**Kick-off: peristaltic pump for the analyser line**

Our laboratory analysers need a small metering pump for water and ethanol. I want an open-head peristaltic pump, driven by a stepper motor, on its own bracket. We will build 1,000 a year.

**Duty**
- Any flow up to 15 ml/min, in both directions, against 0.5 bar.
- Dose steps of 2 µl or finer, and no single pulse above 50 µl.
- Only the tube may touch the liquid.

**It must fit**
- Our stock stepper: NEMA 17, 42 x 42 x 52 mm, 200 steps a turn, 0.45 N m, 409 g. It has four M3 holes on a 31 mm square, a pilot of 22 x 2 mm and a 5 mm shaft, 24 mm long, with a flat.
- The instrument panel: four M4 countersunk screws, 42 mm apart across and 58 mm up, around an opening for the motor.
- Our service tube: silicone, 2 mm bore, 4 mm outside, walls from 0.8 to 1.0 mm. It has two stops 112 mm apart, 6 mm across, with necks 4.8 mm across and 2.5 mm long. The lines arrive at the right-hand side, 40 mm apart.

**Limits**
- Closed, without the tube's tails: 75 mm wide, 85 mm high, 32 mm in front of the panel.
- 700 g with the motor.

**Use**
- The operator changes the tube from the front, without tools, with no hand force above 30 N. The pressure setting must survive the change.
- Pumps are stored closed without a tube; nothing may press on the pumping elements then.
- Whatever the operator grips must take a 40 N sideways push without bending.
- The head is wiped with 70% ethanol.

**Cost**
Aim for 120 euros, assembled, motor included, with any tooling paid back in the first year.

**Design reasoning**

**What the tube asks for**

Everything starts at the tube. To seal, a roller must flatten two walls of 1 mm and squeeze them a little more. I aim for 0.8 of their thickness, a gap of 1.6 mm. For this soft silicone I estimate 5.5 N a roller to shut it and about 10 N to reach that gap; both are to be tested.

The simplest head has no track and stretches the tube over the rollers. At 4% stretch and a modulus of 3 MPa the tube pulls 3 x 9.4 mm² x 0.04 = 1.1 N, which presses each roller it touches with 0.9 N. That doesn't shut it, so I need a track.

A fixed track fails on the wall tolerance. Set at 1.6 mm for 1.0 mm walls, it only just touches two walls of 0.8 mm. The track therefore sits on a sprung shoe, which follows the tube.

**Rotor and drive**

The rollers reach a radius of 16.5 mm. The tube's axis runs at about 16.35 mm, so a turn holds at most 103 mm x 3.14 mm² = 0.32 ml. What the rollers displace comes off that, and I estimate 0.2 ml a turn. That is 1 µl a full step and 20 ml/min at 100 rpm, so the rotor goes straight on the motor's shaft. A gearbox would cost money and gain nothing. Torque should suffice at the normal setting: if four rollers at 10.5 N slid with friction 0.5 instead of rolling, they would need 42 x 0.5 x 16.5 mm = 0.35 N m, and the motor holds 0.45 at rest. Its torque at 100 rpm must still be read from its curve; at the tightest setting the same sum gives 0.45, with no margin.

Four rollers would push 80 µl a pulse, or some 65 after the displaced part. Eight push 40 at the very most. On the 25.3 mm pin circle eight rollers of 7.7 mm stand 2.0 mm apart; ten would have 0.1 mm.

The rotor is a hub in one piece with its rear disc, a front disc, and eight bought 3 x 22 mm dowels pressed into both. An M3 set screw goes in through the rear disc's rim, midway between two pins, and bears on the shaft's flat. It can be reached with the rotor in place.

**Pressing and letting go**

The shoe hinges on a pillar at the bottom left and is pulled shut at its top. Its track has a radius of 18.1 mm and covers about 148°, so three rollers are always in it.

A spring right behind the track would have to give 27.4 N. With the same spring rate it would pass the 30 N hand limit after 1.0 mm of travel, and the latch needs 1.8 mm. At the shoe's top the lever is 54.7 mm against 25.6 mm at the track's middle, so 12.8 N does the same work.

A plain thumbscrew would lose its setting at every tube change. I use a swing bolt: a rod on a swivelling post lies in a fork at the shoe's top, and a sprung collar on the bolt presses the fork. The fork's tips curl over the collar. Drawn back 1.8 mm, the collar clears them and the bolt swings up; the adjusting screw in the rod's end is never turned.

The spring has 0.7 mm wire, 5.5 coils and 2.57 N/mm, and is fitted 5 mm short of its free length. Three turns of the screw either way give 9 to 16.7 N. Three turns in, the screw lands on a floor inside the rod, and the collar still has 2.2 mm of travel, so the latch works there too. The screw's shank stops the collar before the coils close. The spring is then at 22.3 N and 8 x 22.3 x 5.3 / (π x 0.7³) = 880 MPa, below the 1,060 MPa (0.56 of its tensile strength) that handbooks allow its preset stainless wire.

The collar can follow the shoe for 1.2 mm before it meets the rod's end, which is 0.56 mm at the track. A tube with 0.8 mm walls needs 0.32 mm. In a pump closed empty the spring lets go at the same point, with about 1 mm still between track and rollers. If the shoe is pushed further, a land at the track's rear edge meets the rear disc after 0.8 mm in all, before the track can reach a roller.

**The bracket holds the tube's ends**

One bent plate does it all: motor behind, rotor and shoe in front, and a flange on the right with two slots 40 mm apart. The slots are 4 mm wide and pinch the 4.8 mm necks, and the stops bear on the flange's outer face. The path between the stops is 115 to 118 mm, depending on how flat the tube lies, so a 112 mm tube is stretched by about 4%. The sheet is 2.5 mm, the length of the necks; it also swallows the motor's 2 mm pilot.

**Materials and making**

Ethanol and wiping point to stainless steel, anodised aluminium and acetal. The shoe and the two rotor pieces hold about 20.7 cm³. In steel they would weigh 110 g more and break the 700 g limit, so they are 6061-T6.

The 40 N push settles the steel of the bolt. At the adjusting screw's 2.3 mm neck it gives 40 x 20.3 = 810 N mm, or 680 MPa if the guide above it gives no help. Free-cutting 303 would bend. The screw, rod, swivel and pillar are 17-4PH, with about 1,000 MPa of yield; rollers, post and collar stay 303.

At 1,000 a year the cost aim rules out casting tools. The bracket is laser cut and bent, the shoe milled from bar, the round pieces turned and the spring coiled. The exception is the rollers' bushes: sixteen a pump makes 16,000 a year, which should pay for a small mould.

I buy the motor, dowels, M3 screws, the spring pin that keeps the swivel in its post, and the tube.

**Order of assembly**

The swivel goes into the post and is pinned. Post and pillar are screwed to the bracket from behind, then the motor, with its screws from the front. The rotor is built on the bench: pins into the hub, rollers with their bushes over them, front disc pressed on. It slides onto the shaft against a shim and is locked. Tube, shoe and shoe screw follow, then rod, collar, spring and adjusting screw. The shoe's screw goes in dry, so that it comes out without loosening the pillar.

**Check against the memo**

- Flow, both directions, 0.5 bar: to be tested. I expect 20 ml/min, and the screw is turned until backflow stops.
- Dose step: about 1 µl, to be tested with the flow. Pulse: met, 40 µl at most.
- Only the tube wetted: met.
- Motor, panel and line spacing: met, with holes 31 mm square and 42 x 58 mm, and slots 40 mm apart.
- Tube walls 0.8 to 1.0 mm: the shoe's travel covers them; sealing is to be tested.
- Size: met, 66 mm wide over the tube's stops, 74 high, 27.4 in front of the panel.
- Mass: met, about 620 g.
- Hand force: met at the collar, 22 N at every setting. Pulling the tube from its slots and closing the shoe on it are to be tested; I expect about 4 N and 12 N.
- No tools: met. Setting kept: to be tested, as only the spring's friction holds the screw while its knob swings the bolt; if it creeps, it needs a locking patch. Stored closed without load on the rollers: met.
- 40 N sideways: shown for the adjusting screw only. Three turns out, it puts 40 x 32.1 = 1,280 N mm on the rod's stud, or 1,070 MPa in its 2.3 mm neck unless the seat is clamped. Tightening torques for the stud and the screws under post and pillar must be worked out before release.
- Ethanol: suitable materials; to be tested.
- Cost: not costed; parts, assembly and the mould's payback must be added up against the 120 euros before release. Direct drive, bar and sheet without tools, and moulded bushes serve it.

Some weak spots stay open. The motor's bearings carry the whole squeeze, 27 N and up to 36 N at the tightest setting, some 15 mm from its face; this must be checked against the motor's data. A hinged shoe hardly closes at the track's end near the pivot, so with a thin tube the other rollers do the sealing. The opened shoe has no stop of its own and hangs down, nearly 50 mm below the bracket; the buyer must be asked whether that room is free. A worn rotor is changed whole. In long stops the pump should be unlatched, or the tube takes a set.

design.py (build123d, millimetres) builds the pieces and their assembly, and ends with product, the parts list, where each made piece names the folder of its shop programs. Its other words: bodies: what moves as one, the first standing still; joins: how the copies of a body hold; joints: a tree, each at 0 in the pose drawn; after: joints that move first; holds_by: the pair that keeps a setting, or hand, or load; stops: copies that meet at the end of a range; followers: pushed along until they touch; springs: their two ends; order: each copy with the way it comes from, and how far; show: about six seconds of the product at work; stands: false if it is held, hung or bolted down; mounted: what a wall, door or bench holds; comes_out: pulls right out; tube: a soft hose that may be pinched shut; part_of: the larger machine; yearly: how many are made in a year; spec: the ratings, loads, sizes and flows of such a product; harnesses: wires and cables with their ends, holds and runs, cut to length.

FILE: design.py
"""Open-head peristaltic pump: eight rollers on a NEMA 17 stepper, a sprung shoe and a bent bracket."""
from math import radians, sqrt, tan

from build123d import *

# The head is laid out about the motor's axis on the bracket's front face: x to the flange, y up, z to the front.
PLAY = 0.04  # of running fits, off the shaft
M3, M3_PITCH = 3, 0.5
M3_CLEAR, M3_HEAD, M3_SINK = 3.4, 6.72, 6.8  # ISO 10642
BREAK, SMALL_BREAK = 0.3, 0.2  # turned edges

# Motor: NEMA 17 face, four M3 on a square of 31, pilot 22 x 2, shaft 5
MOTOR_W, CAP_L, CAP_R, STATOR_L, STATOR_CORNER = 42, 8, 5, 36, 6.2
NOTCH_W, NOTCH_L = 11, 2.5
NOTCH_H, LEAD_Y = 10, 14
MOTOR_HOLES, MOTOR_THREAD_L, PILOT_D, PILOT_L = 31, 4.5, 22, 2
SHAFT_D, SHAFT_L, FLAT_L, FLAT_R = 5, 24, 21, 2

# Bracket
PLATE_W, PLATE_H, SHEET, FLANGE_H, CORNER_R = 63, 74, 2.5, 19.5, 5
BEND_R = SHEET
MOUNT_X, MOUNT_Y, MOUNT_D, MOUNT_SINK = 42, 58, 4.5, 8  # for the instrument's M4 countersunk screws, DIN 7991
SLOT_PITCH, SLOT_W, SLOT_Z, MOUTH_R = 40, 4, 12.5, 2
PILOT_HOLE = PILOT_D + 0.3

# Rotor
ROTOR_Z, DISC_D, DISC_T, DISC_CHAMFER, CAGE_L = 0.5, 33, 4.6, 0.8, 15.2
ROLLERS, ROLLER_D, ROLLER_L = 8, 7.7, 14.4
PITCH_R = (DISC_D - ROLLER_D) / 2
HUB_D, SPIGOT_D, SPIGOT_L, POCKET_D, POCKET_L = 14, 9.9, 3.6, 10, 3.8  # the spigot leads the front disc onto the pins
SET_Z, SET_ANGLE, SET_L, SET_CLEAR, SET_CLEAR_L = DISC_T / 2, 157.5, 6, 3.1, 7  # set screw through the rear disc's rim
PIN_D, PIN_L, PIN_HOLE, PIN_IN_HUB, PIN_HOLE_L = 3, 22, 2.98, 3.8, 3.6  # ISO 2338 dowels, pressed
PIN_VENT, PIN_SEAT = 2.6, 3.7  # each pin's chamfer stops on the step of its hole in the hub
ROLLER_BORE, RECESS_D, RECESS_L = 5, 6.3, 0.6
BUSH_D, BUSH_BORE, BUSH_L, BUSH_LEAD, LIP_D, LIP_T = 5.1, 3.25, 4, 0.5, 5.9, 0.8

# Two-stop silicone tube 2 x 4, 55 Shore A: 5.5 N a roller shuts it, 10 N closes it to 0.8 of two walls; about 0.2 ml a turn, 20 ml/min at 100 rpm
TUBE_D, TUBE_BORE, CLOSED = 4, 2, 0.8
STOP_D, STOP_L, STOP_NECK_D, STOP_NECK_L = 6, 3, 4.8, SHEET  # the slots pinch the stops' necks; fitting stretches the tube by 4%
TUBE_TAIL = 10  # the tails go on to the instrument's fittings, and are drawn short

# Shoe
SHOE_Z, SHOE_W, BACK_X, BACK_R, SLOPE = 1.2, 22, -25, 2.5, 36
TRACK_R = DISC_D / 2 + CLOSED * (TUBE_D - TUBE_BORE)
LAND_R, LAND_W = 17.3, 3  # without a tube this land stops the shoe on the rear disc, so that the bolt stays latched
LUG_X, LUG_W, LUG_Y, LUG_R, TRACK_END_R = -8.25, 9.5, -30, 1.5, 1
NECK_R = 4.5
PIVOT, PIVOT_SINK = (LUG_X, -25.6), 7
FORK_X, FORK_T, FORK_TOP, FORK_SLOT, TIP_R, CURL_R = -5, 3, 34.6, 6, 2.5, 1.5
HOLLOW_Y, HOLLOW_R = 28.6, 8  # the collar's seat
PIVOT_D = 5
PIVOT_PLAY, FOOT_D, FOOT_L, PILLAR_L, PILLAR_THREAD_L = 0.07, 8, 1, 21.8, 8  # the hard coat takes 0.025 of the play

# Post and swing bolt; lengths along the bolt count from the post's axis
POST, POST_D, POST_L, SWIVEL_L, SWIVEL_CHAMFER = (7.5, 28.3), 8, 9.5, 7.5, 0.8
JOURNAL_D, JOURNAL_L, POST_BORE_L, GROOVE_D, GROOVE_W = 4, 5, 5.7, 2.8, 2
KEEPER_D, KEEPER_L, KEEPER_WALL, KEEPER_R, KEEPER_ANGLE = 1.5, 5, 0.3, 2.35, 225  # ISO 8752 spring pin across the journal's groove, clear of its floor and flanks
BOLT_Z, BOLT_TILT, ROD_D = SHOE_Z + SHOE_W / 2, 3, 5
SEAT_D, SEAT_AT, STUD_L, STUD_HOLE_L = 6, 3.1, 4.5, 6  # the rod's seat and thread
SOCKET_D, SOCKET_L, ROD_THREAD_L = 3.6, 4, 6.5  # the screw's guide enters the rod's end, and its floor is the tight stop
RELIEF_D, RELIEF_L = 2.3, 1
COLLAR_AT, COLLAR_D, COLLAR_L, NOSE_D = 15.3, 9, 6.2, 5.6
COLLAR_CONE = 55
SHROUD_D, SHROUD_L, CUP_D, CUP_L = 5.2, 1.8, 6.2, 1.5  # the collar's recesses for the rod's end and the spring
COLLAR_FREE, COLLAR_PULL = 1.2, 3.7  # travel to the rod's end and to the screw's shank; the fork's tips take 1.8
KNOB_AT, KNOB_D, KNOB_L = 30.5, 6.4, 4.3
SHANK_D = 4.2
GUIDE_D, SCREW_THREAD_L, TIGHTEN = 3.5, 5.5, 1.5  # the collar slides on the screw's plain, greased guide
SPRING_D, SPRING_WIRE, SPRING_COILS = 6, 0.7, 5.5
SPRING_FREE, SPRING_G = 15.5, 70000  # G of stainless wire in MPa

MOTOR_L = 2 * CAP_L + STATOR_L
FLANGE_X = PLATE_W / 2
TUBE_R = TRACK_R - TUBE_D / 2 + 0.25
NOSE_L = (COLLAR_D - NOSE_D) / 2 * tan(radians(COLLAR_CONE))
ROD_END = COLLAR_AT + SHROUD_L - COLLAR_FREE
ROD_L = ROD_END - SEAT_AT
SPRING_AT = COLLAR_AT + COLLAR_L - CUP_L
SPRING_L = KNOB_AT - SPRING_AT
SHANK_L = SPRING_L - COLLAR_PULL
GUIDE_L = KNOB_AT - ROD_END + SOCKET_L - TIGHTEN
SCREW_L = GUIDE_L + SCREW_THREAD_L
KEEPER = Rot(0, 0, KEEPER_ANGLE) * Pos(KEEPER_R, 0, POST_L - JOURNAL_L / 2) * Rot(90, 0, 0)
PIN_PLACES = PolarLocations(PITCH_R, ROLLERS)
MOTOR_PLACES = GridLocations(MOTOR_HOLES, MOTOR_HOLES, 2, 2)
MOUNT_PLACES = GridLocations(MOUNT_X, MOUNT_Y, 2, 2)
UP = (Align.CENTER, Align.CENTER, Align.MIN)
DOWN = (Align.CENTER, Align.CENTER, Align.MAX)
FLIP = Rot(180, 0, 0)


def rims(part, z):
    """The circles of a turned piece at height z, smallest first."""
    return part.edges().filter_by(GeomType.CIRCLE).filter_by_position(Axis.Z, z - 0.01, z + 0.01).sort_by(SortBy.RADIUS)


def bracket_corners(part, at):
    return part.edges().filter_by(lambda e: abs(e.length - SHEET) < 0.01 and at(e.center()))


def make_bracket():
    with BuildPart() as p:
        with BuildSketch(Plane.XZ) as section:
            Polygon((-FLANGE_X, -SHEET), (FLANGE_X, -SHEET), (FLANGE_X, FLANGE_H), (FLANGE_X - SHEET, FLANGE_H),
                    (FLANGE_X - SHEET, 0), (-FLANGE_X, 0), align=None)
            fillet(section.vertices().sort_by_distance((FLANGE_X - SHEET, 0))[0], BEND_R)
            fillet(section.vertices().sort_by_distance((FLANGE_X, -SHEET))[0], BEND_R + SHEET)
        extrude(amount=PLATE_H / 2, both=True)
        fillet(bracket_corners(p, lambda c: c.X < 0.01 - FLANGE_X or c.Z > FLANGE_H - 0.01), CORNER_R)
        with BuildSketch(Plane.YZ.offset(FLANGE_X)):
            with Locations((-SLOT_PITCH / 2, FLANGE_H), (SLOT_PITCH / 2, FLANGE_H)):
                SlotCenterToCenter(2 * (FLANGE_H - SLOT_Z), SLOT_W, rotation=90)
        extrude(amount=-SHEET, mode=Mode.SUBTRACT)
        fillet(bracket_corners(p, lambda c: c.Z > FLANGE_H - 0.01 and abs(c.Y) < SLOT_PITCH / 2 + SLOT_W), MOUTH_R)
        Hole(PILOT_HOLE / 2)
        with MOUNT_PLACES:
            CounterSinkHole(MOUNT_D / 2, MOUNT_SINK / 2, SHEET, 90)
        with MOTOR_PLACES:
            CounterSinkHole(M3_CLEAR / 2, M3_SINK / 2, SHEET, 90)
        with Locations(*[Location((*xy, -SHEET), (180, 0, 0)) for xy in (POST, PIVOT)]):
            CounterSinkHole(M3_CLEAR / 2, M3_SINK / 2, SHEET, 90)
    return p.part


def make_motor_front_cap():
    with BuildPart() as p:
        with BuildSketch():
            RectangleRounded(MOTOR_W, MOTOR_W, CAP_R)
        extrude(amount=-CAP_L)
        Cylinder(PILOT_D / 2, PILOT_L, align=UP)
        Hole(SHAFT_D / 2 + PLAY / 2)
        with MOTOR_PLACES:
            Hole(M3 / 2, MOTOR_THREAD_L)
    return p.part


def make_motor_stator():
    with BuildPart() as p:
        Box(MOTOR_W, MOTOR_W, STATOR_L, align=DOWN)
        chamfer(p.edges().filter_by(Axis.Z), STATOR_CORNER)
    return p.part


def make_motor_rear_cap():
    with BuildPart() as p:
        with BuildSketch():
            RectangleRounded(MOTOR_W, MOTOR_W, CAP_R)
        extrude(amount=-CAP_L)
        with Locations((0, (MOTOR_W - NOTCH_H) / 2, -CAP_L)):
            Box(NOTCH_W, NOTCH_H, NOTCH_L, align=UP, mode=Mode.SUBTRACT)
    return p.part


def make_motor_shaft():
    with BuildPart() as p:
        with Locations((0, 0, -CAP_L)):
            Cylinder(SHAFT_D / 2, CAP_L + SHAFT_L, align=UP)
        with Locations((FLAT_R + SHAFT_D / 2, 0, SHAFT_L)):
            Box(SHAFT_D, SHAFT_D, FLAT_L, align=DOWN, mode=Mode.SUBTRACT)
    return p.part


def make_rotor_hub():
    with BuildPart() as p:
        Cylinder(DISC_D / 2, DISC_T, align=UP)
        chamfer(p.edges().filter_by(GeomType.CIRCLE), DISC_CHAMFER)
        with Locations((0, 0, DISC_T)):
            with PolarLocations(PITCH_R, ROLLERS):
                CounterSinkHole(PIN_HOLE / 2, PIN_HOLE / 2 + SMALL_BREAK, PIN_SEAT, 90)
                Hole(PIN_VENT / 2)
            Cylinder(HUB_D / 2, CAGE_L, align=UP)
            Cylinder(SPIGOT_D / 2, CAGE_L + SPIGOT_L, align=UP)
        chamfer([rims(p, DISC_T + CAGE_L)[-1], *rims(p, DISC_T + CAGE_L + SPIGOT_L)], SMALL_BREAK)
        Hole(SHAFT_D / 2)
        with Locations(Rot(0, 0, SET_ANGLE) * Pos(DISC_D / 2, 0, SET_Z) * Rot(0, 90, 0)):
            CounterBoreHole(M3 / 2, SET_CLEAR / 2, SET_CLEAR_L, DISC_D / 2)
    return p.part


def make_front_disc():
    with BuildPart() as p:
        Cylinder(DISC_D / 2, DISC_T, align=UP)
        chamfer(p.edges().filter_by(GeomType.CIRCLE), DISC_CHAMFER)
        with PIN_PLACES:
            Cylinder(PIN_HOLE / 2, PIN_HOLE_L, align=UP, mode=Mode.SUBTRACT)
        Cylinder(POCKET_D / 2, POCKET_L, align=UP, mode=Mode.SUBTRACT)
        chamfer(rims(p, 0)[:ROLLERS], SMALL_BREAK)
        chamfer(rims(p, 0)[ROLLERS], BREAK)
    return p.part


def make_roller():
    with BuildPart() as p:
        Cylinder(ROLLER_D / 2, ROLLER_L, align=UP)
        chamfer(p.edges().filter_by(GeomType.CIRCLE), SMALL_BREAK)
        with Locations(Pos(0, 0, ROLLER_L), FLIP):
            CounterBoreHole(ROLLER_BORE / 2, RECESS_D / 2, RECESS_L, ROLLER_L)
        chamfer([rims(p, z)[0] for z in (RECESS_L, ROLLER_L - RECESS_L)], SMALL_BREAK)
    return p.part


def make_bush():
    """Pressed in, its bore closes by about 0.1; the lip is the thrust washer."""
    with BuildPart() as p:
        Cylinder(BUSH_D / 2, BUSH_L, align=UP)
        chamfer(rims(p, BUSH_L), SMALL_BREAK, BUSH_LEAD, reference=p.faces().sort_by(Axis.Z)[-1])
        Cylinder(LIP_D / 2, LIP_T, align=DOWN)
        Hole(BUSH_BORE / 2)
    return p.part


def shoe_outline(track_r):
    """Back, pivot lug, track and fork; the fork's tips curl over the collar and keep the bolt latched."""
    hollow = Vector(FORK_X - FORK_T - HOLLOW_R, HOLLOW_Y)
    foot = hollow + Vector(0, -HOLLOW_R).rotate(Axis.Z, SLOPE)
    back_y = foot.Y - (foot.X - BACK_X) * tan(radians(SLOPE))
    left, right = LUG_X - LUG_W / 2, LUG_X + LUG_W / 2
    back = [(BACK_X, back_y), (BACK_X, -back_y)]
    neck = (left, -back_y - (left - BACK_X) * tan(radians(SLOPE)))
    lug = [(left, LUG_Y), (right, LUG_Y)]
    ends = [(right, -sqrt(track_r**2 - right**2)), (FORK_X, sqrt(track_r**2 - FORK_X**2))]
    tip = (FORK_X, FORK_TOP)
    curl = (hollow.X + sqrt(HOLLOW_R**2 - (FORK_TOP - hollow.Y)**2), FORK_TOP)
    with BuildSketch() as s:
        with BuildLine():
            Polyline(foot, *back, neck, *lug, ends[0])
            ThreePointArc(ends[0], (-track_r, 0), ends[1])
            Polyline(ends[1], tip, curl)
            ThreePointArc(curl, (FORK_X - FORK_T, hollow.Y), foot)
        make_face()
        for corners, r in ((back, BACK_R), ([neck], NECK_R), (lug, LUG_R), (ends, TRACK_END_R), ([curl], CURL_R), ([tip], TIP_R)):
            fillet([s.vertices().sort_by_distance(c)[0] for c in corners], r)
    return s.sketch


def make_shoe():
    with BuildPart() as p:
        extrude(shoe_outline(TRACK_R), SHOE_W, dir=(0, 0, 1))
        extrude(shoe_outline(LAND_R), LAND_W, dir=(0, 0, 1))
        with BuildSketch(Plane.YZ):
            with Locations((FORK_TOP, SHOE_W / 2)):
                SlotCenterToCenter(2 * (FORK_TOP - POST[1]), FORK_SLOT)
        extrude(amount=BACK_X, mode=Mode.SUBTRACT)
        with Locations((*PIVOT, SHOE_W)):
            CounterSinkHole(PIVOT_D / 2, PIVOT_SINK / 2, counter_sink_angle=90)
        with Locations(Pos(*PIVOT) * FLIP):
            CounterSinkHole(PIVOT_D / 2, PIVOT_D / 2 + BREAK, SHOE_W, 90)
    return p.part


def make_pivot_pillar():
    """The shoe's screw seats in its end, so that the shoe stays free."""
    with BuildPart() as p:
        Cylinder(FOOT_D / 2, FOOT_L, align=UP)
        Cylinder((PIVOT_D - PIVOT_PLAY) / 2, PILLAR_L, align=UP)
        Cylinder(M3 / 2, PILLAR_THREAD_L, align=UP, mode=Mode.SUBTRACT)
        with Locations((0, 0, PILLAR_L)):
            CounterSinkHole(M3 / 2, M3_HEAD / 2 - (SHOE_Z + SHOE_W - PILLAR_L), PILLAR_THREAD_L, 90)
    return p.part


def make_post():
    with BuildPart() as p:
        Cylinder(POST_D / 2, POST_L, align=UP)
        Hole(M3 / 2)
        with Locations((0, 0, POST_L)):
            CounterSinkHole(JOURNAL_D / 2, JOURNAL_D / 2 + BREAK, POST_BORE_L, 90)
        with Locations(KEEPER):
            Hole(KEEPER_D / 2)
    return p.part


def make_swivel():
    with BuildPart() as p:
        Cylinder(POST_D / 2, SWIVEL_L, align=UP)
        chamfer(rims(p, SWIVEL_L), SWIVEL_CHAMFER)
        Cylinder((JOURNAL_D - PLAY) / 2, JOURNAL_L, align=DOWN)
        chamfer(rims(p, -JOURNAL_L), BREAK)
        with BuildSketch(Plane.XZ):
            with Locations((GROOVE_D / 2, -JOURNAL_L / 2)):
                Rectangle(JOURNAL_D, GROOVE_W, align=(Align.MIN, Align.CENTER))
        revolve(axis=Axis.Z, mode=Mode.SUBTRACT)
        with Locations(Pos(-SEAT_AT, 0, BOLT_Z - POST_L) * Rot(0, -90, 0)):
            Cylinder(SEAT_D / 2, POST_D / 2, align=UP, mode=Mode.SUBTRACT)
            Cylinder(M3 / 2, STUD_HOLE_L, align=DOWN, mode=Mode.SUBTRACT)
    return p.part


def make_swing_rod():
    with BuildPart() as p:
        Cylinder(ROD_D / 2, ROD_L, align=UP)
        Cylinder(RELIEF_D / 2, RELIEF_L, align=DOWN)
        with Locations((0, 0, -STUD_L)):
            Cylinder(M3 / 2, STUD_L - RELIEF_L, align=UP)
        chamfer(rims(p, ROD_L) + rims(p, -STUD_L), BREAK)
        with Locations((0, 0, ROD_L)):
            CounterBoreHole(M3 / 2, SOCKET_D / 2, SOCKET_L, SOCKET_L + ROD_THREAD_L)
    return p.part


def make_collar():
    with BuildPart() as p:
        Cylinder(COLLAR_D / 2, COLLAR_L, align=UP)
        chamfer(rims(p, 0), (COLLAR_D - NOSE_D) / 2, NOSE_L, reference=p.faces().sort_by(Axis.Z)[0])
        chamfer(rims(p, COLLAR_L), BREAK)
        Cylinder(SHROUD_D / 2, SHROUD_L, align=UP, mode=Mode.SUBTRACT)
        with Locations((0, 0, COLLAR_L)):
            CounterBoreHole(GUIDE_D / 2, CUP_D / 2, CUP_L)
    return p.part


def make_adjusting_screw():
    """The shank centres the spring and stops the collar, which still clears the fork at the tightest setting."""
    with BuildPart() as p:
        Cylinder(KNOB_D / 2, KNOB_L, align=UP)
        chamfer(p.edges().filter_by(GeomType.CIRCLE), BREAK)
        Cylinder(SHANK_D / 2, SHANK_L, align=DOWN)
        Cylinder((GUIDE_D - PLAY) / 2, GUIDE_L, align=DOWN)
        Cylinder(RELIEF_D / 2, GUIDE_L + RELIEF_L, align=DOWN)
        with Locations((0, 0, -SCREW_L)):
            Cylinder(M3 / 2, SCREW_THREAD_L - RELIEF_L, align=UP)
        chamfer(rims(p, -SCREW_L), BREAK)
    return p.part


def make_spring():
    with BuildPart() as p:
        Cylinder(SPRING_D / 2, SPRING_L, align=UP)
        Hole(SPRING_D / 2 - SPRING_WIRE)
    return p.part


def make_tube():
    """A U from slot to slot round the rollers; the stops bear on the flange's outer face."""
    x, y, end = FLANGE_X - SHEET, SLOT_PITCH / 2, FLANGE_X + TUBE_TAIL
    sag_r = (x**2 + y**2 - TUBE_R**2) / (2 * (y - TUBE_R))
    meet = Vector(-x, sag_r - y).normalized() * TUBE_R
    with BuildPart() as p:
        with BuildLine() as path:
            Line((end, y), (x, y))
            TangentArc((x, y), meet, tangent=(-1, 0))
            ThreePointArc(meet, (-TUBE_R, 0), (meet.X, -meet.Y))
            TangentArc((x, -y), (meet.X, -meet.Y), tangent=(-1, 0))
            Line((x, -y), (end, -y))
        with BuildSketch(Plane.YZ.offset(end)):
            with Locations((y, 0)):
                Circle(TUBE_D / 2)
                Circle(TUBE_BORE / 2, mode=Mode.SUBTRACT)
        sweep(path=path.wire())
        for d, length in ((STOP_D, STOP_L), (STOP_NECK_D, -STOP_NECK_L)):
            with BuildSketch(Plane.YZ.offset(FLANGE_X)):
                with Locations((y, 0), (-y, 0)):
                    Circle(d / 2)
                    Circle(TUBE_BORE / 2, mode=Mode.SUBTRACT)
            extrude(amount=length)
    return p.part


def make_countersunk_screw(length):
    """ISO 10642 M3."""
    with BuildPart() as p:
        Cone(M3 / 2, M3_HEAD / 2, (M3_HEAD - M3) / 2, align=DOWN)
        Cylinder(M3 / 2, length, align=DOWN)
        with BuildSketch():
            RegularPolygon(1, 6, major_radius=False)
        extrude(amount=-1.3, mode=Mode.SUBTRACT)
    return p.part


def make_set_screw():
    """ISO 4026 M3."""
    with BuildPart() as p:
        Cylinder(M3 / 2, SET_L, align=DOWN)
        chamfer(rims(p, -SET_L), 0.12 * M3)
        with BuildSketch():
            RegularPolygon(M3 / 4, 6, major_radius=False)
        extrude(amount=-0.4 * SET_L, mode=Mode.SUBTRACT)
    return p.part


def make_spring_pin():
    """ISO 8752, as fitted; its slit faces away from the journal."""
    with BuildPart() as p:
        Cylinder(KEEPER_D / 2, KEEPER_L)
        Hole(KEEPER_D / 2 - KEEPER_WALL)
        with Locations((KEEPER_D / 2, 0)):
            Box(KEEPER_D, KEEPER_WALL / 2, KEEPER_L, mode=Mode.SUBTRACT)
    return p.part


def make_pin():
    """ISO 2338."""
    with BuildPart() as p:
        Cylinder(PIN_D / 2, PIN_L, align=UP)
        chamfer(p.edges().filter_by(GeomType.CIRCLE), BREAK)
    return p.part


HEAD = Location((0, 0, PLATE_H / 2), (90, 0, 0))
MOTOR = HEAD * Pos(0, 0, -SHEET)
ROTOR = HEAD * Pos(0, 0, ROTOR_Z)
SWIVEL = HEAD * Pos(*POST, POST_L) * Rot(0, 0, -BOLT_TILT)
BOLT = SWIVEL * Pos(0, 0, BOLT_Z - POST_L) * Rot(0, -90, 0)
ROLLER_AT = [ROTOR * place * Pos(0, 0, DISC_T + (CAGE_L - ROLLER_L) / 2) for place in PIN_PLACES.locations]

if __name__ == "__main__":
    short_screw, long_screw = make_countersunk_screw(6), make_countersunk_screw(8)
    pin, roller, bush = make_pin(), make_roller(), make_bush()
    assembly = Compound(children=[
        HEAD * make_bracket(),  # Bracket-1
        MOTOR * make_motor_front_cap(),  # Motor front cap-1
        MOTOR * Pos(0, 0, -CAP_L) * make_motor_stator(),  # Motor stator-1
        MOTOR * Pos(0, 0, -CAP_L - STATOR_L) * make_motor_rear_cap(),  # Motor rear cap-1
        MOTOR * Rot(0, 0, SET_ANGLE) * make_motor_shaft(),  # Motor shaft-1
        *[HEAD * place * short_screw for place in MOTOR_PLACES.locations],  # Short screw
        MOTOR * Pos(*POST) * FLIP * short_screw,  # Short screw-5
        MOTOR * Pos(*PIVOT) * FLIP * long_screw,  # Long screw-1
        HEAD * Pos(*PIVOT, SHOE_Z + SHOE_W) * long_screw,  # Long screw-2
        ROTOR * make_rotor_hub(),  # Rotor hub-1
        ROTOR * Pos(0, 0, DISC_T + CAGE_L) * make_front_disc(),  # Front disc-1
        ROTOR * Rot(0, 0, SET_ANGLE) * Pos(FLAT_R + SET_L, 0, SET_Z) * Rot(0, 90, 0) * make_set_screw(),  # Hub set screw-1
        *[ROTOR * place * Pos(0, 0, DISC_T - PIN_IN_HUB) * pin for place in PIN_PLACES.locations],  # Roller pin
        *[place * roller for place in ROLLER_AT],  # Roller
        *[place * end * bush for place in ROLLER_AT for end in (Pos(0, 0, RECESS_L), Pos(0, 0, ROLLER_L - RECESS_L) * FLIP)],  # Bush
        HEAD * Pos(*PIVOT) * make_pivot_pillar(),  # Pivot pillar-1
        HEAD * Pos(0, 0, SHOE_Z) * make_shoe(),  # Shoe-1
        HEAD * Pos(*POST) * make_post(),  # Post-1
        HEAD * Pos(*POST) * KEEPER * make_spring_pin(),  # Swivel pin-1
        SWIVEL * make_swivel(),  # Swivel-1
        BOLT * Pos(0, 0, SEAT_AT) * make_swing_rod(),  # Swing rod-1
        BOLT * Pos(0, 0, COLLAR_AT) * make_collar(),  # Collar-1
        BOLT * Pos(0, 0, SPRING_AT) * make_spring(),  # Spring-1
        BOLT * Pos(0, 0, KNOB_AT) * make_adjusting_screw(),  # Adjusting screw-1
        HEAD * Pos(0, 0, SLOT_Z) * make_tube(),  # Tube-1
    ])


def at(frame, *xyz):
    """A point of one of the frames above, in the product's."""
    return list((frame * Pos(*xyz)).position)


def way(frame, *xyz):
    return list(Vector(at(frame, *xyz)) - frame.position)


def copies(name, first, last):
    return [f"{name}-{n}" for n in range(first, last + 1)]


FRONT, REAR, OUT = [0, -1, 0], [0, 1, 0], way(BOLT, 0, 0, 1)
STEPPER = "stepper motor NEMA 17 42x52, 1.8 deg, 24 V 1.5 A 8 W, 0.45 Nm, with leads"
STAINLESS = {"material": "stainless steel 303", "finish": "stainless steel"}
STRONG = {"material": "stainless steel 17-4PH", "finish": "stainless steel"}
ANODISED = {"material": "aluminium 6061-T6", "finish": "aluminium"}
EACH = range(1, ROLLERS + 1)
PHASE_AMPS = 1.5
BOLT_UP, BOLT_DOWN, BOLT_OVER, TUBE_OUT = 90, -4, 147.5, 25
SHOE_EMPTY, SHOE_OPEN, SHOE_OVER = -1.7, 45, 229  # a tube stops the shoe at 0; without one its land meets the rear disc
SCREW_TIGHT, SCREW_OUT = -360 * TIGHTEN / M3_PITCH, 360 * (SCREW_THREAD_L - TIGHTEN) / M3_PITCH
RATE = SPRING_G * SPRING_WIRE**4 / (8 * (SPRING_D - SPRING_WIRE)**3 * SPRING_COILS)
PRELOAD, PULLED = RATE * (SPRING_FREE - SPRING_L), RATE * (SPRING_FREE - SHANK_L)  # N latched (10 to 13 on each roller), and drawn right back
ON_COLLAR, ON_KNOB = at(BOLT, 0, 0, COLLAR_AT + COLLAR_L / 2), at(BOLT, 0, 0, KNOB_AT + KNOB_L / 2)
ON_FORK = at(HEAD, FORK_X - FORK_T / 2, POST[1], SHOE_Z + SHOE_W - FORK_SLOT / 2)
ON_STOP = at(HEAD, FLANGE_X + STOP_L / 2, SLOT_PITCH / 2, SLOT_Z)
TUBE_RUBS = [["Tube-1", "Bracket-1"], ["Tube-1", "Front disc-1"]]
LATCH_RUBS = ["Spring-1", ["Collar-1", "Shoe-1"]]
UNLATCHED = {"bolt": BOLT_UP}


def thread(male, d, pitch, start, end):
    return {"male": male, "d": d, "pitch": pitch, "from": start, "to": end}


def act(name, joint, grip, where, by, *curve):
    return {"act": name, "joint": joint, "from": curve[0][0], "to": curve[-1][0], "grip": grip, "at": where, "hold": "Bracket-1",
            "by": by, "curve": curve, "source": "worked"}


product = {
    "name": "Open-head peristaltic pump with stepper motor and bracket",
    "yearly": 1000,
    "pieces": {
        "Bracket": {"folder": "bracket", "material": "stainless steel 304", "finish": "stainless steel"},
        "Rotor hub": {"folder": "rotor_hub", **ANODISED},
        "Front disc": {"folder": "front_disc", **ANODISED},
        "Roller": {"folder": "roller", **STAINLESS},
        "Bush": {"folder": "bush", "material": "acetal (POM)", "finish": "white plastic"},
        "Shoe": {"folder": "shoe", **ANODISED},
        "Pivot pillar": {"folder": "pivot_pillar", **STRONG},
        "Post": {"folder": "post", **STAINLESS},
        "Swivel": {"folder": "swivel", **STRONG, "threads": [thread(False, M3, M3_PITCH, [-SEAT_AT, 0, BOLT_Z - POST_L], [STUD_HOLE_L - SEAT_AT, 0, BOLT_Z - POST_L])]},
        "Swing rod": {"folder": "swing_rod", **STRONG, "threads": [thread(True, M3, M3_PITCH, [0, 0, -RELIEF_L], [0, 0, -STUD_L]), thread(False, M3, M3_PITCH, [0, 0, ROD_L - SOCKET_L], [0, 0, ROD_L - SOCKET_L - ROD_THREAD_L])]},
        "Collar": {"folder": "collar", **STAINLESS},
        "Adjusting screw": {"folder": "adjusting_screw", **STRONG, "threads": [thread(True, M3, M3_PITCH, [0, 0, -GUIDE_L - RELIEF_L], [0, 0, -SCREW_L])]},
        "Spring": {"folder": "spring", "material": "stainless spring steel 301", "finish": "stainless steel"},
        "Motor front cap": {"bought": STEPPER, "finish": "aluminium", "material": "aluminium A380", "grams": 35,
                            "threads": [thread(False, M3, M3_PITCH, at(hole, 0, 0, 0), at(hole, 0, 0, -MOTOR_THREAD_L)) for hole in MOTOR_PLACES.locations]},
        "Motor stator": {"bought": STEPPER, "finish": "black paint", "material": "electrical steel M400-50A", "grams": 340},  # with the coils and the rotor inside
        "Motor rear cap": {"bought": STEPPER, "finish": "aluminium", "material": "aluminium A380", "grams": 30},
        "Motor shaft": {"bought": STEPPER, "finish": "stainless steel", "material": "stainless steel 303", "grams": 4},
        "Short screw": {"bought": "ISO10642 M3x6", "material": "stainless steel 304", "finish": "stainless steel"},
        "Long screw": {"bought": "ISO10642 M3x8", "material": "stainless steel 304", "finish": "stainless steel"},
        "Hub set screw": {"bought": "ISO4026 M3x6", "material": "stainless steel 304", "finish": "stainless steel"},
        "Swivel pin": {"bought": "spring pin ISO 8752 1.5x5", "material": "stainless spring steel 301", "finish": "stainless steel"},
        "Roller pin": {"bought": "ISO2338 3x22", **STAINLESS},
        "Tube": {"bought": "two-stop silicone pump tube 2 x 4, 55 Shore A, stops 112 apart", "material": "silicone", "finish": "clear", "grams": 2, "tube": TUBE_D},
    },
    "bodies": {
        "frame": ["Bracket-1"],
        "rotor": ["Motor shaft-1", "Rotor hub-1", "Front disc-1", "Hub set screw-1", *copies("Roller pin", 1, ROLLERS)],
        **{f"roller {n}": [f"Roller-{n}", *copies("Bush", 2 * n - 1, 2 * n)] for n in EACH},
        "shoe": ["Shoe-1"],
        "bolt": ["Swivel-1", "Swing rod-1"],
        "collar": ["Collar-1"],
        "screw": ["Adjusting screw-1", "Spring-1"],
        "tube": ["Tube-1"],
    },
    "joins": [
        *[[f"Roller pin-{n}", disc, "press"] for n in EACH for disc in ("Rotor hub-1", "Front disc-1")],
        *[[b, f"Roller-{n}", "press"] for n in EACH for b in copies("Bush", 2 * n - 1, 2 * n)],
        ["Swivel pin-1", "Post-1", "press"],
        # Thread locker on what turns or shakes; the shoe's front screw goes in dry, so that it comes out first.
        *[[screw, tapped, "glue"] for screw, tapped in (
            ("Short screw-5", "Post-1"), ("Long screw-1", "Pivot pillar-1"), ("Hub set screw-1", "Rotor hub-1"), ("Swing rod-1", "Swivel-1"),
            *((screw, "Motor front cap-1") for screw in copies("Short screw", 1, 4)))],
    ],
    "joints": [
        {"name": "rotor", "type": "hinge", "on": "frame", "moves": "rotor", "at": at(HEAD, 0, 0, 0), "axis": FRONT},
        *[{"name": f"roller {n}", "type": "hinge", "on": "rotor", "moves": f"roller {n}", "at": list(place.position), "axis": FRONT} for n, place in zip(EACH, ROLLER_AT)],
        {"name": "bolt", "type": "hinge", "on": "frame", "moves": "bolt", "at": at(BOLT, 0, 0, 0), "axis": REAR, "range": [BOLT_DOWN, BOLT_OVER],
         "holds_by": ["Collar-1", "Shoe-1"]},
        {"name": "collar", "type": "slide", "on": "bolt", "moves": "collar", "at": at(BOLT, 0, 0, COLLAR_AT), "axis": OUT, "range": [-COLLAR_FREE, COLLAR_PULL]},
        {"name": "screw", "type": "screw", "on": "bolt", "moves": "screw", "at": at(BOLT, 0, 0, ROD_END), "axis": OUT, "pitch": M3_PITCH,
         "range": [SCREW_TIGHT, SCREW_OUT], "comes_out": True, "holds_by": ["Adjusting screw-1", "Swing rod-1"]},
        {"name": "shoe", "type": "hinge", "on": "frame", "moves": "shoe", "at": at(HEAD, *PIVOT, BOLT_Z), "axis": FRONT, "range": [SHOE_EMPTY, SHOE_OVER],
         "after": UNLATCHED, "holds_by": ["Collar-1", "Shoe-1"]},  # unlatched, it falls open and hangs
        {"name": "tube", "type": "slide", "on": "frame", "moves": "tube", "at": at(HEAD, 0, 0, SLOT_Z), "axis": FRONT, "range": [0, TUBE_OUT],
         "comes_out": True, "after": {**UNLATCHED, "shoe": SHOE_OPEN}},  # unhooked, it springs off the rollers and clears the disc; a straight slide
    ],
    "followers": [{"joint": "collar", "between": ["Collar-1", "Shoe-1"], "toward": -1}],
    "stops": [
        {"joint": "screw", "at": SCREW_TIGHT, "between": ["Adjusting screw-1", "Swing rod-1"]},
        {"joint": "collar", "at": COLLAR_PULL, "between": ["Collar-1", "Adjusting screw-1"]},
        {"joint": "collar", "at": -COLLAR_FREE, "between": ["Collar-1", "Swing rod-1"]},
        {"joint": "bolt", "at": BOLT_DOWN, "between": ["Swing rod-1", "Shoe-1"]},
        {"joint": "bolt", "at": BOLT_OVER, "between": ["Spring-1", "Bracket-1"]},
        {"joint": "shoe", "at": SHOE_EMPTY, "between": ["Shoe-1", "Rotor hub-1"]},
        {"joint": "tube", "at": 0, "between": ["Tube-1", "Bracket-1"]},
        {"joint": "shoe", "at": SHOE_OVER, "between": ["Shoe-1", "Bracket-1"]},
    ],
    "harnesses": [{
        "name": "Motor leads",
        "ends": {"motor": {"on": "Motor rear cap-1", "by": "lead", "at": at(MOTOR, 0, LEAD_Y, NOTCH_L - MOTOR_L), "out": REAR, "row": [1, 0, 0], "pitch": 2},
                 "driver": {"by": "open", "at": at(MOTOR, 0, -MOTOR_W / 2 - 4, -MOTOR_L - 5), "out": [0, 0, 1], "row": [1, 0, 0], "pitch": 2}},
        "runs": [["motor", 50, "driver"]],  # the motor's own leads, some 300 long, drawn as far as its foot
        "wires": [[net, f"motor.{n}", f"driver.{n}", f"AWG24 {colour}", PHASE_AMPS]
                  for n, (net, colour) in enumerate((("A+", "black"), ("A-", "green"), ("B+", "red"), ("B-", "blue")), 1)],
    }],
    "springs": [{"copy": "Spring-1", "from": ["collar", at(BOLT, 0, 0, SPRING_AT)], "to": ["screw", at(BOLT, 0, 0, KNOB_AT)]}],
    "order": [
        {"put": ["Bracket-1"]},
        {"group": "post", "steps": [
            {"put": ["Post-1"]},
            {"put": ["Swivel-1"], "from": FRONT, "travel": 10},
            {"put": ["Swivel pin-1"], "from": way(HEAD * KEEPER, 0, 0, 1), "travel": 8}]},
        {"put": ["@post"], "from": FRONT, "travel": 20},
        {"put": ["Pivot pillar-1"], "from": FRONT, "travel": 20},
        {"put": ["Short screw-5", "Long screw-1"], "from": REAR, "travel": 12},
        {"put": ["Motor front cap-1", "Motor stator-1", "Motor rear cap-1", "Motor shaft-1"], "from": REAR, "travel": 30},
        {"put": copies("Short screw", 1, 4), "from": FRONT, "travel": 30},
        *[{"group": f"roller {n}", "steps": [
            {"put": [f"Roller-{n}"]},
            {"put": [f"Bush-{2 * n - 1}"], "from": REAR, "travel": 8},
            {"put": [f"Bush-{2 * n}"], "from": FRONT, "travel": 8}]} for n in EACH],
        {"group": "rotor", "steps": [
            {"put": ["Rotor hub-1"]},
            {"put": copies("Roller pin", 1, ROLLERS), "from": FRONT, "travel": 25},
            *[{"put": [f"@roller {n}"], "from": FRONT, "travel": 22} for n in EACH],
            {"put": ["Front disc-1"], "from": FRONT, "travel": 8}]},
        {"put": ["@rotor"], "from": FRONT, "travel": 28},  # against a shim
        {"put": ["Hub set screw-1"], "from": way(ROTOR * Rot(0, 0, SET_ANGLE), 1, 0, 0), "travel": 18},
        {"put": ["Tube-1"], "from": FRONT, "travel": TUBE_OUT},
        {"put": ["Shoe-1"], "from": FRONT, "travel": 28},
        {"put": ["Long screw-2"], "from": FRONT, "travel": 12},
        {"put": ["Swing rod-1"], "from": OUT, "travel": 45},
        {"put": ["Collar-1"], "from": OUT, "travel": 30},
        {"put": ["Spring-1"], "from": OUT, "travel": 25},
        {"put": ["Adjusting screw-1"], "from": OUT, "travel": 25},
    ],
    "show": [
        {"move": {"rotor": 720, **{f"roller {n}": -720 * DISC_D / ROLLER_D for n in EACH}}, "seconds": 3, "steady": True},
        {"move": {"bolt": BOLT_UP}, "seconds": 0.9},
        {"move": {"shoe": SHOE_OPEN}, "seconds": 0.7},
        {"move": {"shoe": 0}, "seconds": 0.7},
        {"move": {"bolt": 0}, "seconds": 0.9},
    ],
    "stands": False,
    "mounted": ["Bracket-1"],
    "part_of": "laboratory analyser",
    "spec": {
        "size": [FLANGE_X + TUBE_TAIL + PLATE_W / 2, MOTOR_L + SHEET + ROTOR_Z + 2 * DISC_T + CAGE_L, PLATE_H],
        "grams": 620, "volts": 24, "watts": 8, "rpm": 100, "bar": 1, "range_c": [0, 40],
        "mates": [["Bracket-1", "NEMA 17"]],
        "wetted": ["Tube-1"], "meets": ["water", "ethanol"],
        "flows": [{"of": "water", "bar": 1, "bore": TUBE_BORE, "in": at(HEAD, FLANGE_X + TUBE_TAIL - 1, SLOT_PITCH / 2, SLOT_Z),
                   "out": at(HEAD, FLANGE_X + TUBE_TAIL - 1, -SLOT_PITCH / 2, SLOT_Z)}],
        "loads": [{"joint": "rotor", "newton_metres": 0.45}, {"in": "Tube-1", "bar": 1},
                  {"on": "Adjusting screw-1", "newtons": 50, "way": FRONT, "at": ON_KNOB},
                  {"on": "Shoe-1", "newtons": 50, "way": FRONT, "at": ON_FORK}],
        "acts": [
            # Drawing the collar back frees the bolt; left alone, the collar rides over the fork's tips both ways.
            act("spring clamp", "collar", "Collar-1", ON_COLLAR, ["Spring-1"], [0, PRELOAD], [COLLAR_PULL, PULLED]),
            act("swing the bolt up", "bolt", "Adjusting screw-1", ON_KNOB, LATCH_RUBS, [0, 4], [6, 11], [14, 4], [28, -3], [31, 0.1], [BOLT_UP, 0.02]),
            act("open the shoe", "shoe", "Shoe-1", ON_FORK, [["Shoe-1", "Pivot pillar-1"]], [0, -0.1], [SHOE_OPEN, -0.2]),
            act("take the tube out", "tube", "Tube-1", ON_STOP, TUBE_RUBS, [0, 4], [7, 4], [9, 0.5], [TUBE_OUT, 0]),
            act("load the tube", "tube", "Tube-1", ON_STOP, TUBE_RUBS, [TUBE_OUT, 0], [9, 0.5], [7, 4], [0, 4]),
            act("close the shoe", "shoe", "Shoe-1", ON_FORK, [["Shoe-1", "Tube-1"]], [SHOE_OPEN, 0.2], [5.5, 0.2], [2, 3.5], [0.5, 6.5], [0, 11.5]),
            act("swing the bolt down", "bolt", "Adjusting screw-1", ON_KNOB, LATCH_RUBS, [BOLT_UP, 0.02], [31, -0.1], [28, 13], [14, 3], [6, -2], [0, 0]),
            act("set the pressure", "screw", "Adjusting screw-1", ON_KNOB, ["Spring-1", ["Adjusting screw-1", "Swing rod-1"]], [0, 6], [-360, 7]),
        ],
    },
}
